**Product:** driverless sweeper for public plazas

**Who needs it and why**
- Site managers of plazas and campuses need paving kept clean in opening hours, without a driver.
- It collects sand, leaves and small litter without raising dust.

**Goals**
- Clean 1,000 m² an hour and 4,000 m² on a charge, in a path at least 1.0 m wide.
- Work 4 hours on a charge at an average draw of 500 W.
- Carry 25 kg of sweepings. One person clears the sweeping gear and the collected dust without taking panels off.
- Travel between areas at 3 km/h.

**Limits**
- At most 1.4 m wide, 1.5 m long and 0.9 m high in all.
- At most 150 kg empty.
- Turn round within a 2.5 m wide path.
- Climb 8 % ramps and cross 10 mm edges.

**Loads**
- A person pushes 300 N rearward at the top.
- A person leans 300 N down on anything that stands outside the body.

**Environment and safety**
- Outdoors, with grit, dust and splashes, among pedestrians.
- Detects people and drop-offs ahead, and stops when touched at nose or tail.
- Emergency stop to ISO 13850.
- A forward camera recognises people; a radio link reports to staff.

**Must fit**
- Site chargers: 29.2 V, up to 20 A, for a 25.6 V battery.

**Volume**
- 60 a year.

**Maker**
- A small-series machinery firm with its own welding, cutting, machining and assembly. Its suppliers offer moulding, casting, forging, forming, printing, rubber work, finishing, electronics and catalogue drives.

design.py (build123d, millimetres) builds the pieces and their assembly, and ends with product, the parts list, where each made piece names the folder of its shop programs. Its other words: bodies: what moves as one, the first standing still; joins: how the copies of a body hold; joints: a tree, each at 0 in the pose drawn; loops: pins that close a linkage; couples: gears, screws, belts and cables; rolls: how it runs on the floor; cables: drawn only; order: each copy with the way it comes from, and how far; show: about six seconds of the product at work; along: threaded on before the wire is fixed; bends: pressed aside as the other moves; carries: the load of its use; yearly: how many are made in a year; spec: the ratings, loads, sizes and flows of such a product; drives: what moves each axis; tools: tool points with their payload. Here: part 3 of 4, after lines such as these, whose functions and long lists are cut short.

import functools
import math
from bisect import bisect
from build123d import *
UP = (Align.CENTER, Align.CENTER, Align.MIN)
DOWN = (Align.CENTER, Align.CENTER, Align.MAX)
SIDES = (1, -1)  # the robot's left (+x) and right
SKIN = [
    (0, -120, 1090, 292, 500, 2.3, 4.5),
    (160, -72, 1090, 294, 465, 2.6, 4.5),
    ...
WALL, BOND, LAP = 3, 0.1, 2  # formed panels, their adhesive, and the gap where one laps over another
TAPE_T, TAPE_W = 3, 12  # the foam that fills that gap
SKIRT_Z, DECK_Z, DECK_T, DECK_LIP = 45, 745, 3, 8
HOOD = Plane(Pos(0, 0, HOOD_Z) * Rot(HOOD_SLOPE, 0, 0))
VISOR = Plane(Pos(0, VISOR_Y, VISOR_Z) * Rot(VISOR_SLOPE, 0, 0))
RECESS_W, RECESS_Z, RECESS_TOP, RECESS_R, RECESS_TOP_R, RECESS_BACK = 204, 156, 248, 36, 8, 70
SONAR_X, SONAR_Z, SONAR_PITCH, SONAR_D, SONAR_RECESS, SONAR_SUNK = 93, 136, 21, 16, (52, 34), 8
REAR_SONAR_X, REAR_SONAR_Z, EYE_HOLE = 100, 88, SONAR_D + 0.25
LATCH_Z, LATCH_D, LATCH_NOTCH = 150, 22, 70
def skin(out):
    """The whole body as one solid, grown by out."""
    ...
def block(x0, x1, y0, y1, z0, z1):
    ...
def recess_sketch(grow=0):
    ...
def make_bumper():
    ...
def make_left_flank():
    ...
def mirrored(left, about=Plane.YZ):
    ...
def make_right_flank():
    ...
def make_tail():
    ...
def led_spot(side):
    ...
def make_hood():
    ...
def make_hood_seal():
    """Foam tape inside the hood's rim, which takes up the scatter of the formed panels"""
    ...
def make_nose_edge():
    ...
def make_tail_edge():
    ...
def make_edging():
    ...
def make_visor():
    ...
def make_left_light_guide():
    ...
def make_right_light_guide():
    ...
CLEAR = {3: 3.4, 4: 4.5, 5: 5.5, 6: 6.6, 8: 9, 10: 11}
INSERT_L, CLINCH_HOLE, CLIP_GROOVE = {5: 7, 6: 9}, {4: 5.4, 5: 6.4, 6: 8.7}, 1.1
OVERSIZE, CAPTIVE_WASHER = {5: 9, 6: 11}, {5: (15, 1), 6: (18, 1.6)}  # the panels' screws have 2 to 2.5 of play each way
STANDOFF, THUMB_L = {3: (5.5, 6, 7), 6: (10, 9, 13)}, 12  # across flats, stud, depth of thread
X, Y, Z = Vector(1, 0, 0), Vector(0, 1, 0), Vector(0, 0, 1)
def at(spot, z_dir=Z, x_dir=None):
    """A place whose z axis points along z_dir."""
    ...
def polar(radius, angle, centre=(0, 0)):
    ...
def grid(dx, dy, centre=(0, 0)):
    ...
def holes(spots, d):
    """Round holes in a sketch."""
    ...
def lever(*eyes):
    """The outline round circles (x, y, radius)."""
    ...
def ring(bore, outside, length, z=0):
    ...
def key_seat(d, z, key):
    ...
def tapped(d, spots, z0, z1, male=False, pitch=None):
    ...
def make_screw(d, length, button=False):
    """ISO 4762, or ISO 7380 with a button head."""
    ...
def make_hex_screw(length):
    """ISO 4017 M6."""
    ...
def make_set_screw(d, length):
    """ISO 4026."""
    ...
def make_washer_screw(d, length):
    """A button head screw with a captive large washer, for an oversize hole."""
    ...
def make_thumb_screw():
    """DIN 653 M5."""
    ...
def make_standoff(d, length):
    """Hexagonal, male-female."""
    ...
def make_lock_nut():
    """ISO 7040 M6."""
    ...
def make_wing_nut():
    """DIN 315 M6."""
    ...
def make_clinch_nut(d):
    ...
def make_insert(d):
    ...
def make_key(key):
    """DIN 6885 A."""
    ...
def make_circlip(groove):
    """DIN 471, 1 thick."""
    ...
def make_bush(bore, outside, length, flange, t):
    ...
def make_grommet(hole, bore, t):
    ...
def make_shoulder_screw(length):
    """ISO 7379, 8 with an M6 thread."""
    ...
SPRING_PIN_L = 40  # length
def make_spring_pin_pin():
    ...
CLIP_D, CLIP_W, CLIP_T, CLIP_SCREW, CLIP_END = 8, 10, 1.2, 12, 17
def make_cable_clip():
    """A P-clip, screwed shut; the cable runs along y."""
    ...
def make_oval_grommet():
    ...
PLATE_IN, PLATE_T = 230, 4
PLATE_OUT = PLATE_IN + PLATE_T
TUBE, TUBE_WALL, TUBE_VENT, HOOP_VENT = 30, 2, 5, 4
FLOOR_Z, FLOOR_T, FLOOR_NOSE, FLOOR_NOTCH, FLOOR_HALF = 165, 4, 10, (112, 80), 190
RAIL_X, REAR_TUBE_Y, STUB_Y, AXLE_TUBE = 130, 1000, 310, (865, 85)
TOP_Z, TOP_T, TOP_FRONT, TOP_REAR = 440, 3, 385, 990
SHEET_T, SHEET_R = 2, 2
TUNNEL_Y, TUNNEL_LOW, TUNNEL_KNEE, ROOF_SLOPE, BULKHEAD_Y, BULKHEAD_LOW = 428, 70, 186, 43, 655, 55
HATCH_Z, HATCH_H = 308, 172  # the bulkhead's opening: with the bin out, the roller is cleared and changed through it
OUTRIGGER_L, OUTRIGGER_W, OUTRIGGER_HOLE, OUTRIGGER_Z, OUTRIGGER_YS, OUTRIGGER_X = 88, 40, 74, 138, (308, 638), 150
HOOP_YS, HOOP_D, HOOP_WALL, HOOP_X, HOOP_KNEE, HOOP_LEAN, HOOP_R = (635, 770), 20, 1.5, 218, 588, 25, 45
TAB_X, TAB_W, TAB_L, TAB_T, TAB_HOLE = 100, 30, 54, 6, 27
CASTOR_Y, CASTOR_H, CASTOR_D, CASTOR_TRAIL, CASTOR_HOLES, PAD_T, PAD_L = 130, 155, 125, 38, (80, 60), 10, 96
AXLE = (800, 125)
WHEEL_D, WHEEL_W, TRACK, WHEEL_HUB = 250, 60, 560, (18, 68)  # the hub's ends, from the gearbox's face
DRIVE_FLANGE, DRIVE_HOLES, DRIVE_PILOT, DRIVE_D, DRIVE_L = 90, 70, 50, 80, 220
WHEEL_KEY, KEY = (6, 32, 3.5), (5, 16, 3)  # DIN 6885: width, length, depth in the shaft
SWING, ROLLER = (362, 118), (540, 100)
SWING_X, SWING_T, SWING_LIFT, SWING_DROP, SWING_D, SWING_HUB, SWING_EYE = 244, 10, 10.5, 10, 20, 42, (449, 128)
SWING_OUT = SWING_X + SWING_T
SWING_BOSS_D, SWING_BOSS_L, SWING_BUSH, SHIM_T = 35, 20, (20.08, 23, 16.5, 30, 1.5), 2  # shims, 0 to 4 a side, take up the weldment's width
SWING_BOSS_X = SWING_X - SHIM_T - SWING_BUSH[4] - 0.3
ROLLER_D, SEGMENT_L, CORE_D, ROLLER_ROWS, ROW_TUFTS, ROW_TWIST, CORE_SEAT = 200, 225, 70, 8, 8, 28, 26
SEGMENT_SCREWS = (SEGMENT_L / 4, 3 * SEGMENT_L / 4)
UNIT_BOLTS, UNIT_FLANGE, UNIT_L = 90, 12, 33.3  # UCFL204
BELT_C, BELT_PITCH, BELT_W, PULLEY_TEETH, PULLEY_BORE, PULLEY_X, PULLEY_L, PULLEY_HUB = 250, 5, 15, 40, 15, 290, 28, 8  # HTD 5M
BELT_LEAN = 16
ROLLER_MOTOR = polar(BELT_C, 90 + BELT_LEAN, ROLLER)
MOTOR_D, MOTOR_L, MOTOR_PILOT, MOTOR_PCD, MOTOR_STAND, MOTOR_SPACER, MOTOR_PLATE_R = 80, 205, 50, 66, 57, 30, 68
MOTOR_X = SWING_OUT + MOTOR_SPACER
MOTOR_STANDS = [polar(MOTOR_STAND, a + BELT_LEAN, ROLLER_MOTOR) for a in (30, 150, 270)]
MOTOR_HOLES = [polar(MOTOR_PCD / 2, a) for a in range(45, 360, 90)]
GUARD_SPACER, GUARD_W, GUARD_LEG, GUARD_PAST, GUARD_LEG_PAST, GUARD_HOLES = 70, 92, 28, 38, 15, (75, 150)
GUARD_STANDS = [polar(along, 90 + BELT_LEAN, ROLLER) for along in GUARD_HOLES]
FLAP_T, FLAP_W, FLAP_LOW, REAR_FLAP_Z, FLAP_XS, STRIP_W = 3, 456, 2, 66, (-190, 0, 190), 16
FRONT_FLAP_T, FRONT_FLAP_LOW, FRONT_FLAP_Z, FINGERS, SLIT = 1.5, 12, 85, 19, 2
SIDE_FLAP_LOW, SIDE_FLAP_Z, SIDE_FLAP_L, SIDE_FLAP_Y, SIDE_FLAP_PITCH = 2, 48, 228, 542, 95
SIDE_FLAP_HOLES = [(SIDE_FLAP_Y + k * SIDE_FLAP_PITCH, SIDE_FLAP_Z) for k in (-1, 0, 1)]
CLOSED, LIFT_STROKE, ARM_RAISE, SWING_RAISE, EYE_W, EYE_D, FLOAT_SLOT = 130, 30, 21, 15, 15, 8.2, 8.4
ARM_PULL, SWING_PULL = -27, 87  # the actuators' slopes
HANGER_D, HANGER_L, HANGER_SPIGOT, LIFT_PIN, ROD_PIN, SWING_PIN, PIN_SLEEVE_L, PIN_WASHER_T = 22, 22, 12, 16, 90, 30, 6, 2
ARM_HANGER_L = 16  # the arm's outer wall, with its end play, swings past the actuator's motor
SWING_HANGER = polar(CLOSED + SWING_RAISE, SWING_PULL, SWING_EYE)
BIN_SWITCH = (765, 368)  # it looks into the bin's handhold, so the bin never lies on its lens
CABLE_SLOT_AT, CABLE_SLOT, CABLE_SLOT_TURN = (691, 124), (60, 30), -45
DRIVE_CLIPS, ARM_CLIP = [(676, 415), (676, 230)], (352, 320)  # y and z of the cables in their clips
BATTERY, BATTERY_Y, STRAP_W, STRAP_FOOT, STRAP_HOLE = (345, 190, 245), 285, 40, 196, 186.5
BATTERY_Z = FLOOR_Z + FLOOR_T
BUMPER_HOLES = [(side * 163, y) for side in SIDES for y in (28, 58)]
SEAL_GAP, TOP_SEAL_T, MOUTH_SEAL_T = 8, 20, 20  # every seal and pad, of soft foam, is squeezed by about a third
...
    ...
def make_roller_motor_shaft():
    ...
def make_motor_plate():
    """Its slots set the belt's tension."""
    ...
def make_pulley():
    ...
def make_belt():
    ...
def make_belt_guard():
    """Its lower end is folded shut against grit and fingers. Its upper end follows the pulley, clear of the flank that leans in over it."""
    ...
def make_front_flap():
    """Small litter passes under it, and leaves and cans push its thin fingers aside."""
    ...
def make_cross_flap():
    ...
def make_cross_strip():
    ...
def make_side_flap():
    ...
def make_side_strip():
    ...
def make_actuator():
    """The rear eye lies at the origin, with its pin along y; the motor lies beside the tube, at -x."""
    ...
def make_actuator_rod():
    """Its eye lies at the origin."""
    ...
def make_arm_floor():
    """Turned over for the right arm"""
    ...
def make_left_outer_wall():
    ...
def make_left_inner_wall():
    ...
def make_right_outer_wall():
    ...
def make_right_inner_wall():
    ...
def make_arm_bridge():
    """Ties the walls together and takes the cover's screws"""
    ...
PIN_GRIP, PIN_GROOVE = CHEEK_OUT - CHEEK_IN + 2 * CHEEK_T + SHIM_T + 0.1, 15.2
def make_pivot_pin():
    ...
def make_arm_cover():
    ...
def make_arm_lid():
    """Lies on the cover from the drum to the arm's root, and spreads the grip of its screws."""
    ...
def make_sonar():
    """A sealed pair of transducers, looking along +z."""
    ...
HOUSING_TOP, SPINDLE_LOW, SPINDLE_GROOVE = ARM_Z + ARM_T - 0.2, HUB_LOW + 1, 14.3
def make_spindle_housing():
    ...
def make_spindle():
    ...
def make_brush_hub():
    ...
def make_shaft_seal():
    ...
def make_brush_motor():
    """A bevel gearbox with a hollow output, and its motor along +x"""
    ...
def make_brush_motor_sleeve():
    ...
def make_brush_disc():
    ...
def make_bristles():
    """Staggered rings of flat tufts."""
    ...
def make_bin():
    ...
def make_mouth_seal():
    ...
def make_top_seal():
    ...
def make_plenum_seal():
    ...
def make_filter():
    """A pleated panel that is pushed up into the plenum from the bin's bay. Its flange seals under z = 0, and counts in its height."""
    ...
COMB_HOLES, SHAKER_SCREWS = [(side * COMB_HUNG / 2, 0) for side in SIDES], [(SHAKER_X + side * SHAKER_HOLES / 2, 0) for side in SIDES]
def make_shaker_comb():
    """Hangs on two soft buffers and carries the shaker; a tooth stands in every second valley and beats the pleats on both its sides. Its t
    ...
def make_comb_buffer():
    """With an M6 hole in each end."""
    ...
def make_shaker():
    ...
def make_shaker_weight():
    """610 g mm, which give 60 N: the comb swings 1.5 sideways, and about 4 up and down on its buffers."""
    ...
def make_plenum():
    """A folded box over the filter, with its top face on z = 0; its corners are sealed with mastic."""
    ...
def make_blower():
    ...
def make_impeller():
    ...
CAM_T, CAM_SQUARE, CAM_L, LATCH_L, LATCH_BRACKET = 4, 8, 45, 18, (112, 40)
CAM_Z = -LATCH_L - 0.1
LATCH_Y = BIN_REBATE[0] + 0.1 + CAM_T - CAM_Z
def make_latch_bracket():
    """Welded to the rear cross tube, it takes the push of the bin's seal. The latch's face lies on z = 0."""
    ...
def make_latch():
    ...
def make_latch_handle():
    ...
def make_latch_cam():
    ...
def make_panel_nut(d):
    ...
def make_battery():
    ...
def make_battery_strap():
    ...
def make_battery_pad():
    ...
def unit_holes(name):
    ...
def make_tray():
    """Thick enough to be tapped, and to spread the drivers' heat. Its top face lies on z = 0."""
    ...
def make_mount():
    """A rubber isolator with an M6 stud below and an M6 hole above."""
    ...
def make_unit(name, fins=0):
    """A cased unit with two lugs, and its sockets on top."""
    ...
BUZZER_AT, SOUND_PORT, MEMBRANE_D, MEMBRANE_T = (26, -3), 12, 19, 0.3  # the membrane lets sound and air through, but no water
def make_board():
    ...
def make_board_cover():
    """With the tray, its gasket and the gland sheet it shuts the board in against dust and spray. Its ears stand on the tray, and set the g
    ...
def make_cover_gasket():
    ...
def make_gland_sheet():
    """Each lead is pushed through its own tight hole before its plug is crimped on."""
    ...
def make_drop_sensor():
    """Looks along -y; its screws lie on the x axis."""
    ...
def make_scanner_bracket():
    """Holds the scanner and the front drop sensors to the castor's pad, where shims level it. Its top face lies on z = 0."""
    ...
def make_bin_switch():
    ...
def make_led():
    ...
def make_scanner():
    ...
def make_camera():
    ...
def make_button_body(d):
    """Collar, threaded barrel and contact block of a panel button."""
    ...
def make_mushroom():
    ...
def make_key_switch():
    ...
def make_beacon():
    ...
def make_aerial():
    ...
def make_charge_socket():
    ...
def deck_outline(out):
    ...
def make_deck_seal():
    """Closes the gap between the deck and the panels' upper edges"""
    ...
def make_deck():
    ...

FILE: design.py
def make_scanner_housing():
    """Lines the recesses of the scanner and both sensors. The scanner stands clear in the hole in its floor."""
    inside, sonars = -WALL - BOND, [(side * SONAR_X, SONAR_Z) for side in SIDES]
    reach = lambda sketch, back: extrude(Plane.XZ.offset(-back) * sketch, amount=250, mode=Mode.PRIVATE)
    half, r = (SONAR_RECESS[0] - SONAR_RECESS[1]) / 2, SONAR_RECESS[1] / 2
    ovals = lambda grow: [reach(lever((x - half, z, r + grow), (x + half, z, r + grow)), SONAR_SEAT) for x, z in sonars]
    flange = reach(recess_sketch(10), RECESS_BACK) - skin(inside - LINER_T)
    with BuildPart() as housing:
        add([flange, reach(recess_sketch(LINER_T), RECESS_BACK + LINER_T), *ovals(4)])
        add(skin(inside), mode=Mode.INTERSECT)
        add([reach(recess_sketch(), RECESS_BACK), *[oval - skin(-SONAR_SUNK) for oval in ovals(0)]], mode=Mode.SUBTRACT)
        add(reach(holes([(x + k * SONAR_PITCH / 2, z) for x, z in sonars for k in SIDES], SONAR_D + 0.5), SONAR_SEAT), mode=Mode.SUBTRACT)
        add(reach(holes([(0, SCANNER_Z + SCANNER_BASE / 2)], 22), RECESS_BACK + LINER_T), mode=Mode.SUBTRACT)
        with BuildSketch(Plane.XY.offset(RECESS_Z)):
            with Locations((0, SCANNER_Y)):
                RectangleRounded(SCANNER_W + 8, SCANNER_W + 8, 10)
        extrude(amount=-LINER_T, mode=Mode.SUBTRACT)
    return housing.part


def bracket(blocks, seats, d, out=-WALL - BOND):
    """Blocks shaped to the inside of a panel, with holes for heat-set inserts. They are bonded in the panel's trimming jig"""
    with BuildPart() as piece:
        add(blocks)
        add(skin(out), mode=Mode.INTERSECT)
        if d == 5:  # room for the deck's seal
            extrude(Pos(0, 0, DECK_Z) * (deck_outline(3 * DECK_LIP) - deck_outline(-WALL - 2)), amount=TAPE_T + 0.5, dir=-Z, mode=Mode.SUBTRACT)
        with Locations(seats):
            Cylinder((d + 1) / 2, INSERT_L[d] + 4, align=DOWN, mode=Mode.SUBTRACT)
    return piece.part


FOOT_Z, FOOT_X, TAIL_FOOT_Y = OUTRIGGER_Z + PLATE_T, PLATE_OUT + OUTRIGGER_HOLE, REAR_TUBE_Y - TUBE / 2 + OUTRIGGER_HOLE


def flank_foot(y):
    pad = block(FOOT_X + 28, 400, y - 30, y + 30, FOOT_Z - 20, FOOT_Z + 40)
    return bracket([block(FOOT_X - 10, 400, y - 12, y + 12, FOOT_Z, FOOT_Z + 18), pad], [at((FOOT_X, y, FOOT_Z), -Z)], 6)


def make_left_front_foot():
    return flank_foot(OUTRIGGER_YS[0])


def make_left_rear_foot():
    return flank_foot(OUTRIGGER_YS[1])


def make_left_flank_head():
    x, y = FLANK_SCREW
    return bracket([block(x - 9, 300, y - 22, y + 22, DECK_Z - 14, DECK_Z)], [at((x, y, DECK_Z))], 5)


def make_left_bumper_foot():
    x, z = BUMPER_HOLES[0][0], BATTERY_Z
    blocks = [block(x - 12, x + 12, -100, BUMPER_HOLES[1][1] + 12, z, z + 18), block(x - 32, x + 22, -100, FLOOR_NOSE - 6, z - 10, z + 28)]
    return bracket(blocks, [at((*spot, z), -Z) for spot in BUMPER_HOLES[:2]], 6)


def make_left_tail_foot():
    x, y = OUTRIGGER_X, TAIL_FOOT_Y
    blocks = [block(x - 12, x + 12, y - 10, 1150, FOOT_Z, FOOT_Z + 18), block(x - 30, x + 22, y + 15, 1150, FOOT_Z - 30, FOOT_Z + 20)]
    return bracket(blocks, [at((x, y, FOOT_Z), -Z)], 6)


def make_right_front_foot():
    return mirrored(make_left_front_foot())


def make_right_rear_foot():
    return mirrored(make_left_rear_foot())


def make_right_flank_head():
    return mirrored(make_left_flank_head())


def make_right_bumper_foot():
    return mirrored(make_left_bumper_foot())


def make_right_tail_foot():
    return mirrored(make_left_tail_foot())


def make_tail_head():
    x, y = TAIL_SCREW
    return bracket([block(x - 22, x + 22, y - 9, 1000, DECK_Z - 14, DECK_Z)], [at((x, y, DECK_Z))], 5)


def make_camera_bracket():
    """Holds the hood's top to the deck, and the camera behind the visor"""
    rear = HOOD_SCREWS[0][1] + 12
    blocks = [block(-40, 40, 400, rear, DECK_Z - 16, DECK_Z), block(-22, 22, CAMERA_Y, CAMERA_Y + 6, CAMERA_Z - 18, DECK_Z - 16)]
    with BuildPart() as piece:
        add(bracket(blocks, [at((*spot, DECK_Z)) for spot in HOOD_SCREWS], 5, LAP - BOND))
        with Locations([at((side * CAMERA_HOLES / 2, CAMERA_Y, CAMERA_Z), Y) for side in SIDES]):
            Cylinder(CLEAR[4] / 2, 6, align=UP, mode=Mode.SUBTRACT)
    return piece.part


STRAP_TOP = BATTERY_Z + BATTERY[2] + SEAL_GAP + SHEET_T


def make_hood_post():
    """Its magnet holds the hood's lower end down on the battery strap, and is bonded in with the hood in place"""
    y, top = BATTERY_Y, 700
    with BuildPart() as post:
        add([block(-14, 14, y - 14, y + 14, STRAP_TOP + 1, STRAP_TOP + 12), block(-2, 2, y - 14, y + 14, STRAP_TOP + 12, top), block(-14, 14, y - 2, y + 2, STRAP_TOP + 12, top)])
        add(block(-35, 35, y - 25, y + 25, STRAP_TOP + 100, top) - skin(LAP - 4))
        add(skin(LAP - BOND), mode=Mode.INTERSECT)
        with Locations((0, y, STRAP_TOP)):
            Cylinder(MAGNET[0] / 2 + 0.1, MAGNET[1], align=UP, mode=Mode.SUBTRACT)
    return post.part


# ---------------------------------------------------------------- places
def upright(x):
    """For what is drawn in the robot's y and z."""
    return Plane.YZ.offset(x).location


def outward(side, x, spot):
    """On a flank, with z pointing out of the robot."""
    return at((side * x, *spot), side * X)


WHEELS = [outward(side, PLATE_IN, AXLE) for side in SIDES]
HEADS = [head_place(side) for side in SIDES]
CASTOR = Pos(0, CASTOR_Y, CASTOR_H) * Rot(0, 0, -90)
ROLLER_PLACE, MOTOR_PLACE = at((0, *ROLLER), X, -Z), at((MOTOR_X, *ROLLER_MOTOR), X, -Z)
BEARING_UNITS = [outward(side, SWING_OUT, ROLLER) for side in SIDES]
PULLEYS = [at((PULLEY_X, *spot), X, -Z) for spot in (ROLLER, ROLLER_MOTOR)]
GUARD_X, BELT_X = SWING_OUT + GUARD_SPACER, PULLEY_X + (PULLEY_HUB + PULLEY_L) / 2
CROSS_FLAPS = [at((0, TUNNEL_Y, FRONT_FLAP_Z), -Y), at((0, BULKHEAD_Y + SHEET_T, REAR_FLAP_Z), Y, -X)]
CROSS_STRIPS = [place * Pos(0, 0, t) for place, t in zip(CROSS_FLAPS, (FRONT_FLAP_T, FLAP_T))]
SIDE_FLAPS = [at((side * PLATE_OUT, SIDE_FLAP_Y, SIDE_FLAP_Z), side * X, side * Y) for side in SIDES]
ACTUATOR_X, BELT_WAY = PLATE_OUT + HANGER_L + LIFT_PIN / 2, Vector(0, *polar(1, 90 + BELT_LEAN))
ARM_ACTUATOR_X = PLATE_OUT + ARM_HANGER_L + LIFT_PIN / 2
PULLS, RAISES = [Vector(0, *polar(1, slope)) for slope in (ARM_PULL, ARM_PULL, SWING_PULL)], (ARM_RAISE, ARM_RAISE, SWING_RAISE)
ACTUATORS = [at((x, *spot), -pull, X.cross(pull)) for x, spot, pull in zip((ARM_ACTUATOR_X, -ARM_ACTUATOR_X, -ACTUATOR_X), (ARM_HANGER, ARM_HANGER, SWING_HANGER), PULLS)]
ROD_EYES = [place * Pos(0, 0, CLOSED + out) for place, out in zip(ACTUATORS, RAISES)]
HANGERS = [*[outward(side, PLATE_OUT, ARM_HANGER) for side in SIDES], outward(-1, PLATE_OUT, SWING_HANGER)]
LIFT_PINS = [place * Pos(0, 0, length) for place, length in zip(HANGERS, (ARM_HANGER_L, ARM_HANGER_L, HANGER_L))]
ROD_PINS = [outward(side, CHEEK_OUT + CHEEK_T + 0.75 - ROD_PIN, ARM_ROD) for side in SIDES]
SWING_PIN_PLACE = at((0.2 - SWING_X - SWING_PIN, *SWING_EYE), X)
ROLLER_HALVES = [ROLLER_PLACE * Rot(0, 0, turn) for turn in (180, 0)]
CLIPS = [at((side * x, *spot), side * way * X, -Y) for side in SIDES for x, way, spot in (*[(PLATE_OUT, 1, spot) for spot in DRIVE_CLIPS], (PLATE_IN, -1, ARM_CLIP))]
PIVOT_PINS = [outward(side, CHEEK_OUT + CHEEK_T + SHIM_T, PIVOT) for side in SIDES]
GEARBOX_Z, DECK_TOP = ARM_Z + ARM_T, DECK_Z + DECK_T
BLOWER, FILTER_PLACE = Pos(0, FILTER_Y, PLENUM_Z), Pos(0, FILTER_Y, TOP_Z)
COMB = BLOWER * Pos(0, COMB_Y, -SHEET_T - BUFFER_L)
SHAKER = COMB * Pos(SHAKER_X, 0, 0) * Rot(0, 0, 90)
BIN_RAIL = Pos(0, *on_rail(BIN_RAIL_END)) * Rot(-BIN_SLOPE, 0, 0)
BOARD_COVER = Pos(*BOARD_AT, TRAY_Z)
DROP_SENSORS = [upright(side * (x + CLIFF[2] / 2)) * Pos(*spot) * Rot(0, 0, way * CLIFF_TILT) for x, spot, way in ((BRACKET_W / 2, NOSE_CLIFF, -1), (PLATE_OUT, REAR_CLIFF, 1)) for side in SIDES]
LATCH, CAMERA = at((0, LATCH_Y, LATCH_Z), Y, -X), at((0, CAMERA_Y, CAMERA_Z), -Y)
SONARS = [*[at((side * SONAR_X, SONAR_SEAT, SONAR_Z), -Y) for side in SIDES], *[head * at((-HEAD_SONAR_SEAT, 0, HEAD_SONAR_Z), -X) for head in HEADS],
          *[at((side * REAR_SONAR_X, SKIN[0][2] + 2 - SONAR_L, REAR_SONAR_Z), Y) for side in SIDES]]
LEDS = [HOOD.location * Pos(led_spot(side) + (LAP + WALL / 2) * Z) for side in SIDES]
ON_TRAY = {name: Pos(*centre, TRAY_Z) for name, (centre, _) in UNITS.items()}
PANEL_HOLES = [STOP_AT, ALARM_AT, BEACON_AT, KEY_AT, CHARGE_AT]
FLANK_SEATS = [at((side * FOOT_X, y, FOOT_Z), -Z) for side in SIDES for y in OUTRIGGER_YS]
TAIL_SEATS = [at((side * OUTRIGGER_X, TAIL_FOOT_Y, FOOT_Z), -Z) for side in SIDES]
FOOT_SEATS = [*[at((*spot, BATTERY_Z), -Z) for spot in BUMPER_HOLES], *FLANK_SEATS, *TAIL_SEATS]
PENNY_T, WASHER_T, ROD_L, BUFFER_H = 3, 1.6, 120, DRUM_TOP - COVER_T - GEARBOX_Z - GEARBOX_H

if __name__ == "__main__":
    HERE = Location()

    side_plate, rail, cross_tube, battery_stop, bin_rail, outrigger = make_side_plate(), make_rail(), make_cross_tube(), make_battery_stop(), make_bin_rail(), make_outrigger()
    hoop, deck_tab, arm_boss, swing_boss, clinch_nut = make_hoop(), make_deck_tab(), make_arm_boss(), make_swing_boss(), make_clinch_nut(6)
    drive_motor, drive_shaft, wheel_centre, tyre, wheel_key, key = make_drive_motor(), make_drive_shaft(), make_wheel_centre(), make_tyre(), make_key(WHEEL_KEY), make_key(KEY)
    wheel_washer, end_washer, washer = ring(8.4, 30, PENNY_T), ring(6.4, 30, PENNY_T), ring(6.4, 12, WASHER_T)
    swing_bush, arm_bush, bearing_unit, unit_ring, pulley = make_bush(*SWING_BUSH), make_bush(*ARM_BUSH), make_bearing_unit(), make_bearing_unit_ring(), make_pulley()
    cross_strip, side_flap, side_strip = make_cross_strip(), make_side_flap(), make_side_strip()
    actuator, actuator_rod, lift_pin, rod_pin, lock_nut = make_actuator(), make_actuator_rod(), make_shoulder_screw(LIFT_PIN), make_shoulder_screw(ROD_PIN), make_lock_nut()
    arm_floor, arm_bridge, arm_cover, pivot_pin, sonar = make_arm_floor(), make_arm_bridge(), make_arm_cover(), make_pivot_pin(), make_sonar()
    housing, spindle, hub, shaft_seal, brush_motor, sleeve = make_spindle_housing(), make_spindle(), make_brush_hub(), make_shaft_seal(), make_brush_motor(), make_brush_motor_sleeve()
    rail_stub, boss_stay, arm_hanger_boss, spring_pin, cable_clip = make_rail_stub(), make_boss_stay(), make_arm_hanger_boss(), make_spring_pin_pin(), make_cable_clip()
    left_roller_brush, right_roller_brush, arm_lid, drop_sensor, deck_screw, foot_screw = make_left_roller_brush(), make_right_roller_brush(), make_arm_lid(), make_drop_sensor(), make_washer_screw(5, 10), make_washer_screw(6, 14)
    disc, bristles, mount, standoff, mushroom, button = make_brush_disc(), make_bristles(), make_mount(), make_standoff(3, BOARD_STAND), make_mushroom(), make_button_body(22)
    assembly = Compound(children=[
        # frame
        Pos(0, 0, FLOOR_Z) * make_floor(),  # Floor-1
        *[upright(x) * side_plate for x in (PLATE_IN, -PLATE_OUT)],  # Side plate
        *[at((side * RAIL_X, TUNNEL_Y - RAIL_L, FLOOR_Z - TUBE / 2), Y, -X) * rail for side in SIDES],  # Rail
        at((-NOSE_TUBE_L / 2, CASTOR_Y + (PAD_L + TUBE) / 2, FLOOR_Z - TUBE / 2), X) * make_nose_tube(),  # Nose tube-1
        *[at((-PLATE_IN, y, z), X) * cross_tube for y, z in ((TOP_FRONT + TUBE / 2, TOP_Z - TUBE / 2), (REAR_TUBE_Y, FOOT_Z + TUBE / 2), AXLE_TUBE)],  # Cross tube
        *[at((x, STUB_Y, FLOOR_Z - TUBE / 2), X) * rail_stub for x in (PLATE_IN - STUB_L, -PLATE_IN)],  # Rail stub
        Pos(0, CASTOR_Y, CASTOR_H) * make_castor_pad(),  # Castor pad-1
        *[at((0, BATTERY_Y + side * (BATTERY[1] / 2 + 1), BATTERY_Z), side * Y, -side * X) * battery_stop for side in SIDES],  # Battery stop
        HERE * make_tunnel(),  # Tunnel-1
        at((0, BULKHEAD_Y + SHEET_T, 0), -Y) * make_bulkhead(),  # Bulkhead-1
        Pos(0, 0, TOP_Z) * make_top_plate(),  # Top plate-1
        *[BIN_RAIL * Pos(side * PLATE_IN, 0, -PLATE_T / 2) * Rot(0, 90 - side * 90, 0) * bin_rail for side in SIDES],  # Bin rail
        *[seat * Rot(180, 0, 0) * Rot(0, 0, turn) * Pos(-OUTRIGGER_HOLE, 0, -PLATE_T) * outrigger for seat, turn in zip(FLANK_SEATS + TAIL_SEATS, (0, 0, 180, 180, 90, 90))],  # Outrigger
        *[Pos(0, y, 0) * hoop for y in HOOP_YS],  # Hoop
        *[Pos(side * TAB_X, y, DECK_Z - TAB_T) * Rot(0, 0, turn) * deck_tab for side in SIDES for y, turn in zip(HOOP_YS, (180, 0))],  # Deck tab
        *[outward(side, BOSS_X - BOSS_L / 2, PIVOT) * arm_boss for side in SIDES],  # Arm boss
        *[outward(side, SWING_BOSS_X - SWING_BOSS_L, SWING) * swing_boss for side in SIDES],  # Swing boss
        *[upright(x) * boss_stay for x in (STAY_X, -STAY_X - PLATE_T)],  # Boss stay
        *[place * arm_hanger_boss for place in HANGERS[:2]],  # Arm hanger boss
        HANGERS[2] * make_hanger_boss(),  # Hanger boss-1
        LATCH * make_latch_bracket(),  # Latch bracket-1
        *[place * at((x, 0, -SHEET_T), -Z) * make_clinch_nut(4) for place in CROSS_FLAPS for x in FLAP_XS],  # Flap nut
        *[at((side * STRAP_HOLE, BATTERY_Y, FLOOR_Z), -Z) * clinch_nut for side in SIDES],  # Strap nut
        *[at((*spot, TOP_Z), -Z) * clinch_nut for spot in MOUNTS],  # Isolator nut
        *[Pos(x, FILTER_Y + y, FILTER_Z) * make_clinch_nut(5) for x, y in FILTER_SCREWS],  # Filter nut
        # wheels and castor
        *[place * drive_motor for place in WHEELS],  # Drive motor
        *[place * drive_shaft for place in WHEELS],  # Drive shaft
        *[place * Pos(*spot, PLATE_T) * make_screw(8, 16) for place in WHEELS for spot in grid(DRIVE_HOLES, DRIVE_HOLES)],  # Drive screw
        *[place * key_seat(20, WHEEL_KEY_Z, WHEEL_KEY) * wheel_key for place in WHEELS],  # Wheel key
        *[place * wheel_centre for place in WHEELS],  # Wheel centre
        *[place * tyre for place in WHEELS],  # Tyre
        *[place * Pos(0, 0, WHEEL_HUB[1]) * wheel_washer for place in WHEELS],  # Wheel washer
        *[place * Pos(0, 0, WHEEL_HUB[1] + PENNY_T) * make_screw(8, 20) for place in WHEELS],  # Wheel screw
        CASTOR * Rot(0, 0, 90) * make_castor_plate(),  # Castor plate-1
        CASTOR * make_castor_fork(),  # Castor fork-1
        CASTOR * make_castor_wheel(),  # Castor wheel-1
        *[at((*spot, CASTOR_H - 3), -Z) * make_screw(8, 12) for spot in grid(*CASTOR_HOLES, (0, CASTOR_Y))],  # Castor screw
        # roller unit
        *[outward(side, SWING_BOSS_X, SWING) * swing_bush for side in SIDES],  # Swing bush
        *[outward(side, SWING_X - SHIM_T, SWING) * ring(SWING_D + 0.1, 28, SHIM_T) for side in SIDES],  # Swing shim
        at((0, *SWING), X, Z) * make_swing_shaft(),  # Swing shaft-1
        upright(SWING_X) * make_drive_swing_arm(),  # Drive swing arm-1
        upright(-SWING_OUT) * make_lift_swing_arm(),  # Lift swing arm-1
        *[Pos(side * SWING_PIN_X, SWING[0], SWING[1] + SPRING_PIN_L / 2) * spring_pin for side in SIDES],  # Spring pin
        *[place * bearing_unit for place in BEARING_UNITS],  # Bearing unit
        *[place * unit_ring for place in BEARING_UNITS],  # Bearing unit ring
        *[place * grub * make_set_screw(6, 5) for place in BEARING_UNITS for grub in GRUBS],  # Grub screw
        *[outward(side, SWING_OUT + UNIT_FLANGE, spot) * make_screw(10, 22) for side in SIDES for spot in UNIT_HOLES],  # Bearing screw
        ROLLER_PLACE * make_roller_shaft(),  # Roller shaft-1
        *[place * left_roller_brush for place in ROLLER_HALVES],  # Left roller brush
        *[place * right_roller_brush for place in ROLLER_HALVES],  # Right roller brush
        *[place * at((CORE_SEAT, 0, side * z), X) * make_screw(6, 25) for place in ROLLER_HALVES for side in SIDES for z in SEGMENT_SCREWS],  # Roller screw
        MOTOR_PLACE * make_roller_motor(),  # Roller motor-1
        MOTOR_PLACE * make_roller_motor_shaft(),  # Roller motor shaft-1
        upright(MOTOR_X) * make_motor_plate(),  # Motor plate-1
        *[MOTOR_PLACE * Pos(*spot, PLATE_T) * make_screw(6, 16) for spot in MOTOR_HOLES],  # Motor screw
        *[outward(1, SWING_OUT, spot) * make_standoff(6, MOTOR_SPACER) for spot in MOTOR_STANDS],  # Motor spacer
        *[outward(1, MOTOR_X + PLATE_T, spot) * washer for spot in MOTOR_STANDS],  # Tension washer
        *[outward(1, MOTOR_X + PLATE_T + WASHER_T, spot) * make_screw(6, 16) for spot in MOTOR_STANDS],  # Tension screw
        *[place * key_seat(PULLEY_BORE, PULLEY_KEY_X - PULLEY_X, KEY) * key for place in PULLEYS],  # Pulley key
        *[place * pulley for place in PULLEYS],  # Pulley
        *[place * at((0, PULLEY_BORE / 2 + 10, PULLEY_HUB / 2), Y) * make_set_screw(5, 10) for place in PULLEYS],  # Pulley screw
        at(Vector(BELT_X, *ROLLER) + BELT_WAY * BELT_C / 2, X, BELT_WAY) * make_belt(),  # Belt-1
        *[outward(1, SWING_OUT, spot) * make_standoff(6, GUARD_SPACER) for spot in GUARD_STANDS],  # Guard spacer
        upright(GUARD_X) * Pos(*ROLLER) * Rot(0, 0, BELT_LEAN) * make_belt_guard(),  # Belt guard-1
        *[outward(1, GUARD_X + SHEET_T, spot) * make_screw(6, 12) for spot in GUARD_STANDS],  # Guard screw
        CROSS_FLAPS[0] * make_front_flap(),  # Front flap-1
        CROSS_FLAPS[1] * make_cross_flap(),  # Cross flap-1
        *[place * cross_strip for place in CROSS_STRIPS],  # Cross strip
        *[place * Pos(x, 0, SHEET_T) * make_screw(4, 10, True) for place in CROSS_STRIPS for x in FLAP_XS],  # Cross flap screw
        *[place * side_flap for place in SIDE_FLAPS],  # Side flap
        *[place * Pos(0, 0, FLAP_T) * side_strip for place in SIDE_FLAPS],  # Side strip
        *[outward(side, PLATE_OUT + FLAP_T + SHEET_T, spot) * make_screw(4, 10, True) for side in SIDES for spot in SIDE_FLAP_HOLES],  # Side flap screw
        # lifts
        *[place * actuator for place in ACTUATORS],  # Actuator
        *[place * actuator_rod for place in ROD_EYES],  # Actuator rod
        *[place * lift_pin for place in LIFT_PINS],  # Lift pin
        *[place * rod_pin for place in ROD_PINS],  # Rod pin
        *[place * ring(EYE_D, 16, PIN_SLEEVE_L) for place in ROD_PINS],  # Pin sleeve
        *[SWING_PIN_PLACE * Pos(0, 0, z) * ring(8.4, 24, PIN_WASHER_T) for z in (SWING_PIN - SWING_T - PIN_WASHER_T - 0.4, 0)],  # Pin washer
        SWING_PIN_PLACE * make_shoulder_screw(SWING_PIN),  # Swing pin-1
        *[place * at((0, 0, 0), -Z) * lock_nut for place in (*ROD_PINS, SWING_PIN_PLACE)],  # Lock nut
        # brush arms
        *[arm_place(side) * Pos(0, 0, ARM_Z + ARM_T / 2) * Rot(0, 90 - side * 90, 0) * arm_floor for side in SIDES],  # Arm floor
        arm_place(1) * make_left_outer_wall(),  # Left outer wall-1
        arm_place(1) * make_left_inner_wall(),  # Left inner wall-1
        arm_place(-1) * make_right_outer_wall(),  # Right outer wall-1
        arm_place(-1) * make_right_inner_wall(),  # Right inner wall-1
        *[head * Pos(0, 0, ARM_TOP) * arm_bridge for head in HEADS],  # Arm bridge
        *[at((side * (BOSS_X + end * BOSS_L / 2), *PIVOT), side * end * X) * arm_bush for side in SIDES for end in SIDES],  # Arm bush
        *[place * pivot_pin for place in PIVOT_PINS],  # Pivot pin
        *[place * Pos(0, 0, -SHIM_T) * ring(PIN_D + 0.1, 22, SHIM_T) for place in PIVOT_PINS],  # Pivot shim
        *[place * Pos(0, 0, -PIN_GRIP - 1.05) * make_circlip(PIN_GROOVE) for place in PIVOT_PINS],  # Pivot circlip
        *[head * arm_cover for head in HEADS],  # Arm cover
        *[head * Pos(0, 0, COVER_TOP) * arm_lid for head in HEADS],  # Arm lid
        *[head * Pos(*spot, COVER_TOP + LID_T) * make_screw(4, 10, True) for head in HEADS for spot in COVER_SCREWS],  # Cover screw
        *[head * Pos(0, 0, DRUM_TOP - COVER_T) * ring(0, 20, BUFFER_H, -BUFFER_H) for head in HEADS],  # Cover buffer
        *[head * housing for head in HEADS],  # Spindle housing
        *[head * Pos(0, 0, SEAL_Z) * shaft_seal for head in HEADS],  # Shaft seal
        *[head * Pos(0, 0, BEARING_Z + k * BEARING_W) * ring(21.6, BEARING_D, BEARING_W) for head in HEADS for k in (0, 1)],  # Bearing outer ring
        *[head * Pos(0, 0, BEARING_Z + k * BEARING_W) * ring(SPINDLE_D, 21.4, BEARING_W) for head in HEADS for k in (0, 1)],  # Bearing inner ring
        *[head * spindle for head in HEADS],  # Spindle
        *[head * Pos(0, 0, ARM_Z + 0.05) * make_circlip(SPINDLE_GROOVE) for head in HEADS],  # Spindle circlip
        *[head * key_seat(d, z, KEY) * key for head in HEADS for d, z in zip((SPINDLE_D, SPINDLE_END_D), SPINDLE_KEYS)],  # Spindle key
        *[head * Pos(0, 0, GEARBOX_Z) * brush_motor for head in HEADS],  # Brush motor
        *[head * Pos(0, 0, GEARBOX_Z) * sleeve for head in HEADS],  # Brush motor sleeve
        *[head * at((*spot, ARM_Z - HOUSING_FLANGE_T), -Z) * make_screw(5, 20) for head in HEADS for spot in HEAD_HOLES],  # Head screw
        *[head * hub for head in HEADS],  # Brush hub
        *[head * at((0, 0, HUB_LOW), -Z) * end_washer for head in HEADS],  # Hub washer
        *[head * at((0, 0, HUB_LOW - PENNY_T), -Z) * make_screw(6, 16) for head in HEADS],  # Hub screw
        *[head * disc for head in HEADS],  # Brush disc
        *[head * bristles for head in HEADS],  # Bristles
        *[head * at((*spot, DISC_SEAT), -Z) * make_screw(6, 20) for head in HEADS for spot in DISC_HOLES],  # Disc screw
        # bin, filter and fan
        HERE * make_bin(),  # Bin-1
        at((0, BULKHEAD_Y + SHEET_T, HATCH_Z), Y) * make_mouth_seal(),  # Mouth seal-1
        Pos(0, FILTER_Y, TOP_Z - TOP_SEAL_T) * make_top_seal(),  # Top seal-1
        Pos(0, FILTER_Y, FILTER_Z) * make_plenum_seal(),  # Plenum seal-1
        FILTER_PLACE * make_filter(),  # Filter-1
        *[FILTER_PLACE * at((*spot, -FILTER_FLANGE[2]), -Z) * make_thumb_screw() for spot in FILTER_SCREWS],  # Filter screw
        *[Pos(x, FILTER_Y + y, TOP_Z + ROD_L) * ring(0, 6, ROD_L, -ROD_L) for x, y in FILTER_RODS],  # Filter rod
        *[Pos(x, FILTER_Y + y, FILTER_Z) * ring(6.4, 12, FILTER_SPACER) for x, y in FILTER_RODS],  # Filter spacer
        *[BLOWER * Pos(*spot, 0) * make_wing_nut() for spot in FILTER_RODS],  # Wing nut
        COMB * make_shaker_comb(),  # Shaker comb-1
        *[COMB * at((*spot, -SHEET_T), -Z) * make_clinch_nut(4) for spot in SHAKER_SCREWS],  # Shaker nut
        *[COMB * Pos(*spot) * make_comb_buffer() for spot in COMB_HOLES],  # Comb buffer
        *[COMB * at((*spot, z), way) * make_screw(6, 8) for z, way in ((-SHEET_T, -Z), (BUFFER_L + SHEET_T, Z)) for spot in COMB_HOLES],  # Buffer screw
        SHAKER * make_shaker(),  # Shaker-1
        SHAKER * make_shaker_weight(),  # Shaker weight-1
        *[SHAKER * Pos(0, side * SHAKER_HOLES / 2, LUG_T) * make_screw(4, 8) for side in SIDES],  # Shaker screw
        BLOWER * make_plenum(),  # Plenum-1
        BLOWER * Pos(*PLENUM_GROMMET, 0) * make_grommet(12, 6, SHEET_T),  # Grommet-1
        *[BLOWER * at((*spot, -SHEET_T), -Z) * make_clinch_nut(5) for spot in FAN_EARS],  # Blower nut
        BLOWER * make_blower(),  # Blower-1
        BLOWER * make_impeller(),  # Impeller-1
        *[BLOWER * Pos(*spot, LUG_T) * make_screw(5, 8) for spot in FAN_EARS],  # Blower screw
        LATCH * make_latch(),  # Latch-1
        LATCH * make_latch_handle(),  # Latch handle-1
        LATCH * make_latch_cam(),  # Latch cam-1
        LATCH * at((0, 0, CAM_Z - CAM_T), -Z) * make_hex_screw(12),  # Cam screw-1
        LATCH * Pos(0, 0, -PLATE_T) * make_panel_nut(LATCH_D),  # Latch nut-1
        outward(1, PLATE_OUT, BIN_SWITCH) * make_bin_switch(),  # Bin switch-1
        # electrics
        Pos(0, BATTERY_Y, BATTERY_Z) * make_battery(),  # Battery-1
        Pos(0, BATTERY_Y, BATTERY_Z) * make_battery_strap(),  # Battery strap-1
        Pos(0, BATTERY_Y, STRAP_TOP - SHEET_T) * make_battery_pad(),  # Battery pad-1
        *[Pos(side * STRAP_HOLE, BATTERY_Y, BATTERY_Z + SHEET_T) * make_screw(6, 12) for side in SIDES],  # Strap screw
        *[Pos(*spot, FILTER_Z) * mount for spot in MOUNTS],  # Isolator
        Pos(0, 0, TRAY_Z) * make_tray(),  # Tray-1
        *[Pos(*spot, TRAY_Z) * make_screw(6, 12) for spot in MOUNTS],  # Tray screw
        ON_TRAY["computer"] * make_unit("computer", 12),  # Computer-1
        ON_TRAY["traction"] * make_unit("traction", 12),  # Traction driver-1
        ON_TRAY["roller"] * make_unit("roller"),  # Roller driver-1
        ON_TRAY["converter"] * make_unit("converter", 4),  # Converter-1
        ON_TRAY["contactor"] * make_unit("contactor"),  # Contactor-1
        ON_TRAY["fuse"] * make_unit("fuse"),  # Main fuse-1
        ON_TRAY["fuse box"] * make_unit("fuse box"),  # Fuse box-1
        *[Pos(*spot, TRAY_Z + LUG_T) * make_screw(4, 8) for name in UNITS for spot in unit_holes(name)],  # Unit screw
        *[Pos(*spot, TRAY_Z) * standoff for spot in grid(*BOARD_HOLES, BOARD_AT)],  # Standoff
        Pos(*BOARD_AT, TRAY_Z + BOARD_STAND) * make_board(),  # Control board-1
        *[Pos(*spot, TRAY_Z + BOARD_STAND + BOARD_T) * make_screw(3, 6) for spot in grid(*BOARD_HOLES, BOARD_AT)],  # Board screw
        BOARD_COVER * make_cover_gasket(),  # Cover gasket-1
        BOARD_COVER * make_board_cover(),  # Board cover-1
        BOARD_COVER * Pos(0, 0, CASE[2]) * make_gland_sheet(),  # Gland sheet-1
        BOARD_COVER * Pos(*BUZZER_AT, CASE[2]) * ring(0, MEMBRANE_D, MEMBRANE_T),  # Sound vent-1
        *[BOARD_COVER * Pos(*spot, CASE_EAR) * make_screw(4, 16) for spot in grid(*CASE_SCREWS)],  # Board cover screw
        Pos(0, 0, SCANNER_Z) * make_scanner_bracket(),  # Scanner bracket-1
        *[Pos(*spot, SCANNER_Z) * ring(6.1, 12, SHIM_T) for spot in BRACKET_SCREWS],  # Levelling shim
        *[at((*spot, SCANNER_Z - BRACKET_T), -Z) * make_screw(6, 14) for spot in BRACKET_SCREWS],  # Bracket screw
        Pos(0, SCANNER_Y, SCANNER_Z) * make_scanner(),  # Laser scanner-1
        *[at((side * SCANNER_HOLES / 2, SCANNER_Y, SCANNER_Z - BRACKET_T), -Z) * make_screw(4, 10) for side in SIDES],  # Scanner screw
        *[place * sonar for place in SONARS],  # Ultrasonic sensor
        *[place * drop_sensor for place in DROP_SENSORS],  # Drop sensor
        *[place * at((k * CLIFF_HOLES / 2, 0, side * CLIFF[2] / 2), side * Z) * make_screw(3, 14) for place, side in zip(DROP_SENSORS, 2 * SIDES) for k in SIDES],  # Drop sensor screw
        HERE * make_nose_edge(),  # Nose safety edge-1
        HERE * make_tail_edge(),  # Tail safety edge-1
        CAMERA * make_camera(),  # Camera-1
        *[CAMERA * at((side * CAMERA_HOLES / 2, 0, -6), -Z) * make_screw(4, 12) for side in SIDES],  # Camera screw
        *[place * make_led() for place in LEDS],  # Lamp
        *[place * cable_clip for place in CLIPS],  # Cable clip
        *[place * Pos(CLIP_SCREW, 0, 2 * CLIP_T) * make_screw(4, 8, True) for place in CLIPS],  # Clip screw
        *[upright(x) * Pos(*CABLE_SLOT_AT) * Rot(0, 0, CABLE_SLOT_TURN) * make_oval_grommet() for x in (PLATE_OUT, -PLATE_IN)],  # Oval grommet
        # skin
        HERE * make_bumper(),  # Bumper-1
        HERE * make_scanner_housing(),  # Scanner housing-1
        HERE * make_left_flank(),  # Left flank-1
        HERE * make_right_flank(),  # Right flank-1
        HERE * make_tail(),  # Tail-1
        HOOD.location * make_hood(),  # Hood-1
        HOOD.location * make_hood_seal(),  # Hood seal-1
        HOOD.location * make_edging(),  # Edging-1
        VISOR.location * make_visor(),  # Visor-1
        HERE * make_left_light_guide(),  # Left light guide-1
        HERE * make_right_light_guide(),  # Right light guide-1
        HERE * make_left_bumper_foot(),  # Left bumper foot-1
        HERE * make_right_bumper_foot(),  # Right bumper foot-1
        HERE * make_left_front_foot(),  # Left front foot-1
        HERE * make_left_rear_foot(),  # Left rear foot-1
        HERE * make_right_front_foot(),  # Right front foot-1
        HERE * make_right_rear_foot(),  # Right rear foot-1
        HERE * make_left_tail_foot(),  # Left tail foot-1
        HERE * make_right_tail_foot(),  # Right tail foot-1
        HERE * make_left_flank_head(),  # Left flank head-1
        HERE * make_right_flank_head(),  # Right flank head-1

        HERE * make_tail_head(),  # Tail head-1
        HERE * make_camera_bracket(),  # Camera bracket-1
        HERE * make_hood_post(),  # Hood post-1
        Pos(0, BATTERY_Y, STRAP_TOP) * ring(0, *MAGNET),  # Hood magnet-1
        *[seat * make_insert(6) for seat in FOOT_SEATS],  # Foot insert
        *[seat * Pos(0, 0, PLATE_T) * foot_screw for seat in FOOT_SEATS],  # Foot screw
        *[Pos(*spot, DECK_Z) * make_insert(5) for spot in DECK_SCREWS[len(FRAME_SCREWS):]],  # Head insert
        # deck
        Pos(0, 0, DECK_Z) * make_deck(),  # Deck-1
        Pos(0, 0, DECK_Z - TAPE_T) * make_deck_seal(),  # Deck seal-1
        *[Pos(*spot, DECK_TOP) * deck_screw for spot in DECK_SCREWS],  # Deck screw
        Pos(*STOP_AT, DECK_TOP) * ring(*STOP_RING),  # Stop ring-1
        Pos(*STOP_AT, DECK_TOP) * button,  # Stop button-1
        Pos(*STOP_AT, DECK_TOP) * mushroom,  # Stop button head-1
        Pos(*ALARM_AT, DECK_TOP) * button,  # Alarm button-1
        Pos(*ALARM_AT, DECK_TOP) * mushroom,  # Alarm button head-1
        Pos(*BEACON_AT, DECK_TOP) * make_beacon(),  # Beacon-1
        Pos(*KEY_AT, DECK_TOP) * make_key_switch(),  # Key switch-1
        Pos(*CHARGE_AT, DECK_TOP) * make_charge_socket(),  # Charging socket-1
        Pos(*AERIAL_AT, DECK_TOP) * make_aerial(),  # Aerial-1
        *[Pos(*spot, DECK_Z) * make_panel_nut(22) for spot in PANEL_HOLES],  # Panel nut
        Pos(*AERIAL_AT, DECK_Z) * make_panel_nut(12),  # Aerial nut-1
    ])


# ---------------------------------------------------------------- product
def made(material, finish, *names):
    return {name: {"folder": name.lower().replace(" ", "_"), "material": material, "finish": finish} for name in names}


def standard(kind, *names):
    return {name: {"bought": kind} for name in names}


def bought(kind, material, finish, grams, **more):
    return {"bought": kind, "material": material, "finish": finish, "grams": grams, **more}


def locked(d, length, grams):
    """A screw for what turns or shakes."""
    return bought(f"socket cap screw M{d} x {length}, 8.8, with locking patch DIN 267-28", "steel", "zinc steel", grams, threads=tapped(d, AXIS, 0, -length, True))


def every(*names):
    """The copies of pieces: "Rail 2" gives Rail-1 and Rail-2, "Floor" gives Floor-1."""
    counted = [name.rsplit(" ", 1) if name[-1].isdigit() else (name, 1) for name in names]
    return [f"{name}-{k + 1}" for name, count in counted for k in range(int(count))]


def of(side, *names):
    """The copies on one side: "Drive screw 4" has four on each."""
    return [copy for name in names for half in [every(name)] for copy in [f"{c.rsplit('-', 1)[0]}-{k + 1 + (side < 0) * len(half)}" for k, c in enumerate(half)]]


def xyz(vector):
    return [round(v, 4) for v in Vector(vector)]


def spot_in(place, *spot):
    return xyz((place * Pos(*spot)).position)


def way_in(place, way=Z):
    return xyz((place * Pos(way)).position - place.position)


def put(copies, way=None, travel=60):
    copies = [copies] if isinstance(copies, str) else copies
    return {"put": copies, "from": xyz(way), "travel": travel} if way is not None else {"put": copies}


def led(copies, *moves):
    """In by several straight moves, listed from its place outward."""
    return {**put(copies), "path": [xyz(move) for move in moves]}


def group(name, steps, way, travel):
    return [{"group": name, "steps": steps}, put("@" + name, way, travel)]


def joint(name, on, place, way=Z, kind="hinge", **more):
    """A joint through the origin of place, which moves the body of its name."""
    return {"name": name, "type": kind, "on": on, "moves": name, "at": xyz(place.position), "axis": way_in(place, way), **more}


HAND = {1: "left", -1: "right"}
STEEL, POWDER, BLACK, BRIGHT = "mild steel S235", "#24262a paint", "black plastic", "bright steel"
BODY, HOOD_BLUE = "#4a5060 paint", "#46566c paint"
DRIVE = "brushless planetary gear motor 24 V 200 W, 35:1, 86 rpm, with encoder and a spring brake with hand release"
ROLLER_DRIVE = "brushless planetary gear motor 24 V 200 W, 8:1, 375 rpm, with Hall sensors"  # 3.9 m/s at the tips throws litter along the roof and over the bin's sill
SEALED = "sealed ball bearing 6202-2RS, 15 x 35 x 11"
BRUSH_DRIVE = "right-angle gear motor 24 V 60 W, 30:1, 100 rpm, hollow output 14"
LIFT = "electric linear actuator 24 V, 1500 N, 5 mm/s, stroke 30, self-locking, with end switches"
WHEEL, CASTOR_KIND = "solid rubber wheel 250 x 60, bore 20, keyway", "swivel castor, top plate 100 x 85, 125 x 37 polyurethane, 200 kg"
UCFL, BRUSH = "two-bolt flange ball bearing, bore 20, 90 between bolts, with grub screws", "sweeper side brush 450, three holes on 70"
FAN, VIBRATOR = "centrifugal blower with brushless motor 24 V 200 W, 3000 rpm, with outlet guard", "vibration motor 24 V 15 W, 3000 rpm"
TURN_LATCH, BEACON = "quarter-turn latch, 22 mm hole, wing handle, with detent", "amber LED beacon 24 V 3 W, for a 22 mm hole"
STOP, ALARM = "emergency stop button 22 mm, twist release, 2 NC", "mushroom push button 22 mm, 1 NO"
AXIS = [(0, 0)]
BARREL, PIN_THREAD = tapped(22, AXIS, 0, -16, True), tapped(6, AXIS, 0, -11, True)

PIECES = {
    **made(STEEL, POWDER, "Floor", "Side plate", "Rail", "Nose tube", "Cross tube", "Castor pad", "Battery stop", "Tunnel", "Bulkhead", "Top plate", "Bin rail", "Outrigger", "Hoop", "Deck tab", "Arm boss", "Swing boss"),
    **made(STEEL, POWDER, "Rail stub", "Boss stay", "Hanger boss", "Arm hanger boss", "Latch bracket"),
    **made(STEEL, POWDER, "Arm floor", "Left outer wall", "Left inner wall", "Right outer wall", "Right inner wall", "Arm bridge"),
    **made(STEEL, "zinc steel", "Drive swing arm", "Lift swing arm", "Motor plate", "Cross strip", "Side strip", "Scanner bracket", "Battery strap"),
    **made("stainless steel 303", "stainless steel", "Pivot pin", "Spindle", "Swing shaft", "Roller shaft"),
    **made("aluminium 6061-T6", "black anodised aluminium", "Spindle housing", "Brush hub"),
    **made("aluminium 5052-H32", "aluminium", "Belt guard", "Plenum", "Tray", "Shaker comb"),
    **made("aluminium 5052-H32", "#2c3038 paint", "Arm lid"),
    **made("aluminium 5052-H32", "#e4e2dc paint", "Deck"),
    **made("rubber NR", "black rubber", "Front flap", "Cross flap", "Side flap", "Gland sheet"),
    **made("foam", "black foam", "Mouth seal", "Top seal", "Plenum seal", "Battery pad", "Cover gasket", "Deck seal"),
    **made("HDPE", "#3c4048 plastic", "Bin"),
    **made("ABS", BODY, "Bumper", "Left flank", "Right flank", "Tail"),
    **made("ABS", HOOD_BLUE, "Hood"),
    **made("ABS", "chrome", "Edging"),
    **made("PC", "#0c0e12 plastic", "Visor"),  # smoked, so that the camera sees through it
    **made("resin", "#7fd6dc plastic", "Left light guide", "Right light guide"),
    **made("ABS", "#2c3038 paint", "Arm cover"),
    **made("PA12", BLACK, "Scanner housing", "Board cover", "Camera bracket", "Hood post", "Tail head", *[f"{hand} {name}" for hand in ("Left", "Right") for name in ("bumper foot", "front foot", "rear foot", "tail foot", "flank head")]),
    **made("FR4", "green plastic", "Control board"),
    **standard("ISO4762 M3x6", "Board screw"),
    **standard("ISO4762 M3x14", "Drop sensor screw"),
    **standard("ISO4762 M4x8", "Unit screw"),
    **standard("ISO4762 M4x10", "Scanner screw"),
    **standard("ISO4762 M4x12", "Camera screw"),
    **standard("ISO4762 M4x16", "Board cover screw"),
    **standard("ISO4762 M5x8", "Blower screw"),
    **standard("ISO4762 M5x20", "Head screw"),
    **standard("ISO4762 M6x12", "Strap screw", "Guard screw", "Tray screw"),
    **standard("ISO4017 M6x12", "Cam screw"),
    **standard("ISO4762 M6x16", "Motor screw", "Tension screw"),
    **standard("ISO4762 M8x12", "Castor screw"),
    **standard("ISO4762 M8x16", "Drive screw"),
    **standard("ISO4762 M10x22", "Bearing screw"),
    **standard("ISO7380 M4x8", "Clip screw"),
    **standard("ISO7380 M4x10", "Cover screw", "Cross flap screw", "Side flap screw"),
    **standard("ISO4026 M5x10", "Pulley screw"),
    **standard("ISO4026 M6x5", "Grub screw"),
    **standard("ISO7089 M6", "Tension washer"),
    **standard("ISO7040 M6", "Lock nut"),
    **standard("DIN315 M6", "Wing nut"),
    **standard("CLINCH M4", "Flap nut", "Shaker nut"),
    **standard("CLINCH M5", "Blower nut", "Filter nut"),
    **standard("CLINCH M6", "Strap nut", "Isolator nut"),
    **standard("INSERT M5x7", "Head insert"),
    **standard("INSERT M6x9", "Foot insert"),
    **standard("MAGNET 20x5", "Hood magnet"),
    **standard(f"FOOT 20x{BUFFER_H}", "Cover buffer"),
    "Filter rod": {"bought": f"ROD M6x{ROD_L}", "material": "stainless steel 304", "finish": "stainless steel"},  # unplated, because it is welded in
    "Wheel screw": locked(8, 20, 13),
    "Hub screw": locked(6, 16, 6),
    "Disc screw": locked(6, 20, 7),
    "Roller screw": locked(6, 25, 8),
    "Shaker screw": locked(4, 8, 2),
    "Buffer screw": locked(6, 8, 5),
    "Bracket screw": locked(6, 14, 6),
    **{name: bought(f"button head screw M{d} x {length} with a captive washer {CAPTIVE_WASHER[d][0]}", "steel", "zinc steel", grams, threads=tapped(d, AXIS, 0, CAPTIVE_WASHER[d][1] - length, True))
       for name, d, length, grams in (("Deck screw", 5, 10, 3.5), ("Foot screw", 6, 14, 7))},
    "Filter screw": bought(f"flat knurled thumb screw DIN 653 M5 x {THUMB_L}", "stainless steel", "stainless steel", 11, threads=tapped(5, AXIS, 0, -THUMB_L, True)),
    "Pin sleeve": bought(f"steel spacer sleeve 8.2 x 16 x {PIN_SLEEVE_L}", "steel", "zinc steel", 7),
    "Pin washer": bought("large washer ISO 7093, 8.4 x 24 x 2", "steel", "zinc steel", 6),
    "Swing shim": bought("pack of shim rings DIN 988 20 x 28, 2 thick as drawn", "steel", BRIGHT, 4.7),
    "Pivot shim": bought("pack of shim rings DIN 988 16 x 22, 2 thick as drawn", "steel", BRIGHT, 2.8),
    "Levelling shim": bought("pack of shim rings DIN 988 6 x 12, 2 thick as drawn", "steel", BRIGHT, 1.3),
    "Spring pin": bought("slotted spring pin ISO 8752 6 x 40, heavy duty, 26.04 kN", "spring steel", "oiled spring steel", 5.289),
    "Cable clip": bought("nylon P-clip 8 mm, 10 wide, M4, black", "PA6", BLACK, 1, flexible=True),
    "Oval grommet": bought("oval rubber grommet for a 60 x 30 slot in 4 plate", "rubber", "black rubber", 4),
    "Drive motor": bought(DRIVE, "steel", "black paint", 4900, threads=tapped(8, grid(DRIVE_HOLES, DRIVE_HOLES), 0, -14)),
    "Drive shaft": bought(DRIVE, "steel", BRIGHT, 330, threads=tapped(8, AXIS, AXLE_END, AXLE_END - 24)),
    "Wheel centre": bought(WHEEL, "steel", "grey paint", 1700),
    "Tyre": bought(WHEEL, "rubber", "black rubber", 1350),
    "Wheel key": bought("parallel key DIN6885 A 6 x 6 x 32, steel C45", "steel C45", BRIGHT, 9),
    "Wheel washer": bought("heavy penny washer M8, 30 x 3, zinc steel", "steel", "zinc steel", 15),
    "Castor plate": bought(CASTOR_KIND, "steel", "zinc steel", 304),
    "Castor fork": bought(CASTOR_KIND, "steel", "zinc steel", 430),
    "Castor wheel": bought(CASTOR_KIND, "polyurethane", "dark grey plastic", 358),
    "Swing bush": bought("flanged plain bush 20 x 23 x 16.5, flange 30, plastic", "acetal (POM)", "grey plastic", 3),
    "Arm bush": bought("flanged plain bush 16 x 18 x 17, flange 24, plastic", "acetal (POM)", "grey plastic", 2),
    "Hub washer": bought("heavy penny washer M6, 30 x 3, zinc steel", "steel", "zinc steel", 16),
    "Bearing outer ring": bought(SEALED, "bearing steel 100Cr6", BRIGHT, 30),
    "Bearing inner ring": bought(SEALED, "bearing steel 100Cr6", BRIGHT, 15),
    "Bearing unit": bought(UCFL, "cast iron", "green paint", 388),
    "Bearing unit ring": bought(UCFL, "bearing steel 100Cr6", BRIGHT, 72, threads=[{"male": False, "d": 6, "pitch": 1, "from": spot_in(grub, 0, 0, -0.9), "to": spot_in(grub, 0, 0, -5)} for grub in GRUBS]),
    **{f"{hand.title()} roller brush": bought(f"half shell of a sweeper roller brush 200 x 225, bore 20, {hand} hand", "PP", BLACK, 550) for hand in HAND.values()},
    "Roller motor": bought(ROLLER_DRIVE, "steel", "black paint", 3600, threads=tapped(6, MOTOR_HOLES, 0, -15)),
    "Roller motor shaft": bought(ROLLER_DRIVE, "steel", BRIGHT, 125),
    "Pulley": bought("timing pulley HTD 5M, 40 teeth, 15 mm belt, bore 15, keyway", "aluminium", "aluminium", 176, threads=[{"male": False, "d": 5, "pitch": 0.8, "from": [0, 20, PULLEY_HUB / 2], "to": [0, PULLEY_BORE / 2, PULLEY_HUB / 2]}]),
    "Belt": bought("timing belt round-tooth 5 mm, 15 wide, endless, 700 long, 140 teeth", "rubber CR", "black rubber", 39, flexible=True),
    **dict.fromkeys(("Pulley key", "Spindle key"), bought("parallel key DIN6885 A 5 x 5 x 16, steel C45", "steel C45", BRIGHT, 3)),
    "Filter spacer": bought(f"aluminium round spacer M6 x {FILTER_SPACER}, plain, outside 12", "aluminium", "aluminium", 23),
    **{name: bought(f"steel hexagon standoff M6 x {length}, male-female, 10 across flats", "steel", "zinc steel", round(0.66 * length), threads=tapped(6, AXIS, 0, -STANDOFF[6][1], True) + tapped(6, AXIS, length, length - STANDOFF[6][2]))
       for name, length in (("Motor spacer", MOTOR_SPACER), ("Guard spacer", GUARD_SPACER))},
    **{name: bought(f"shoulder screw 8 x {length}, M6, ISO 7379, 12.9", "steel", "blackened steel", round(7 + 0.4 * length), threads=PIN_THREAD) for name, length in (("Lift pin", LIFT_PIN), ("Rod pin", ROD_PIN), ("Swing pin", SWING_PIN))},
    "Actuator": bought(LIFT, "aluminium", "aluminium", 720),
    "Actuator rod": bought(LIFT, "stainless steel", "stainless steel", 110),
    "Pivot circlip": bought("shaft circlip DIN 471 16 x 1, groove 15.2 x 1.1", "spring steel", "blackened steel", 1, flexible=True),
    "Spindle circlip": bought("shaft circlip DIN 471 15 x 1, groove 14.3 x 1.1", "spring steel", "blackened steel", 1, flexible=True),
    "Shaft seal": bought("rotary shaft seal 20 x 32 x 7, NBR", "rubber NBR", "black rubber", 5),
    "Brush motor": bought(BRUSH_DRIVE, "aluminium", "black paint", 1500, threads=tapped(5, HEAD_HOLES, 0, 12)),
    "Brush motor sleeve": bought(BRUSH_DRIVE, "steel", BRIGHT, 150),
    "Brush disc": bought(BRUSH, "PP", "#9c9c66 plastic", 520),
    "Bristles": bought(BRUSH, "PA6", "#141414 plastic", 600, flexible=True),
    "Filter": bought("pleated polyester panel filter 266 x 216 x 50, 1.3 m2, with a gasketed flange 320 x 240", "polyester", "white plastic", 800),
    "Comb buffer": bought(f"rubber buffer 20 x {BUFFER_L}, 40 Shore A, M6 hole in each end", "rubber NR", "black rubber", 26, threads=tapped(6, AXIS, 0, 8) + tapped(6, AXIS, BUFFER_L, BUFFER_L - 8)),
    "Hood seal": bought(f"self-adhesive closed-cell foam tape {TAPE_W} x {TAPE_T}", "foam", "black foam", 10, flexible=True),
    "Shaker": bought(VIBRATOR, "steel", "zinc steel", 170),
    "Shaker weight": bought(VIBRATOR, "brass", "brass", 85),
    "Grommet": bought("rubber grommet for a 12 hole in 2 sheet, bore 6", "rubber", "black rubber", 1, flexible=True),
    "Blower": bought(FAN, "aluminium", "black paint", 2700),
    "Impeller": bought(FAN, "aluminium", "aluminium", 380),
    "Latch": bought(TURN_LATCH, "zinc", "black paint", 60, threads=tapped(LATCH_D, AXIS, 0, -16, True)),
    "Latch handle": bought(TURN_LATCH, "zinc", "black paint", 45, threads=tapped(6, AXIS, CAM_Z - CAM_T + 0.5, CAM_Z + 11)),
    "Latch cam": bought("flat cam 45 for a quarter-turn latch, square 8", "steel", "zinc steel", 32),
    **dict.fromkeys(("Latch nut", "Panel nut"), bought("panel nut M22 x 1.5", "brass", "nickel", 8, threads=tapped(22, AXIS, 0, -5))),
    "Aerial nut": bought("panel nut M12 x 1", "brass", "nickel", 4, threads=tapped(12, AXIS, 0, -5)),
    "Bin switch": bought("photoelectric proximity switch M12 x 1, 24 V, range 50 mm, with background suppression and lock nut", "brass", "nickel", 30, threads=tapped(12, AXIS, 0, -PLATE_T, True)),
    "Battery": bought("lithium iron phosphate battery 25.6 V 100 Ah, sealed to IP65, with protection board, thermistors and a fused charging port", "ABS", "#30343c plastic", 20000),
    "Isolator": bought("rubber buffer 20 x 15, M6 stud and M6 hole", "rubber NR", "black rubber", 16, threads=tapped(6, AXIS, 0, -10, True) + tapped(6, AXIS, MOUNT_H, MOUNT_H - 8)),
    "Computer": bought("fanless industrial computer 12 V 25 W, with inertial unit, radio and CAN", "aluminium", "aluminium", 900),
    "Traction driver": bought("two-channel brushless servo driver 24 V, 2 x 30 A peak, with brake outputs, CAN and an enable input, IP54", "aluminium", "black paint", 650),
    "Roller driver": bought("two-channel brushless speed controller 24 V, 2 x 20 A peak, with CAN and an enable input, IP54", "aluminium", "black paint", 220),
    "Converter": bought("DC converter 24 V to 12 V, 5 A", "aluminium", "aluminium", 130),
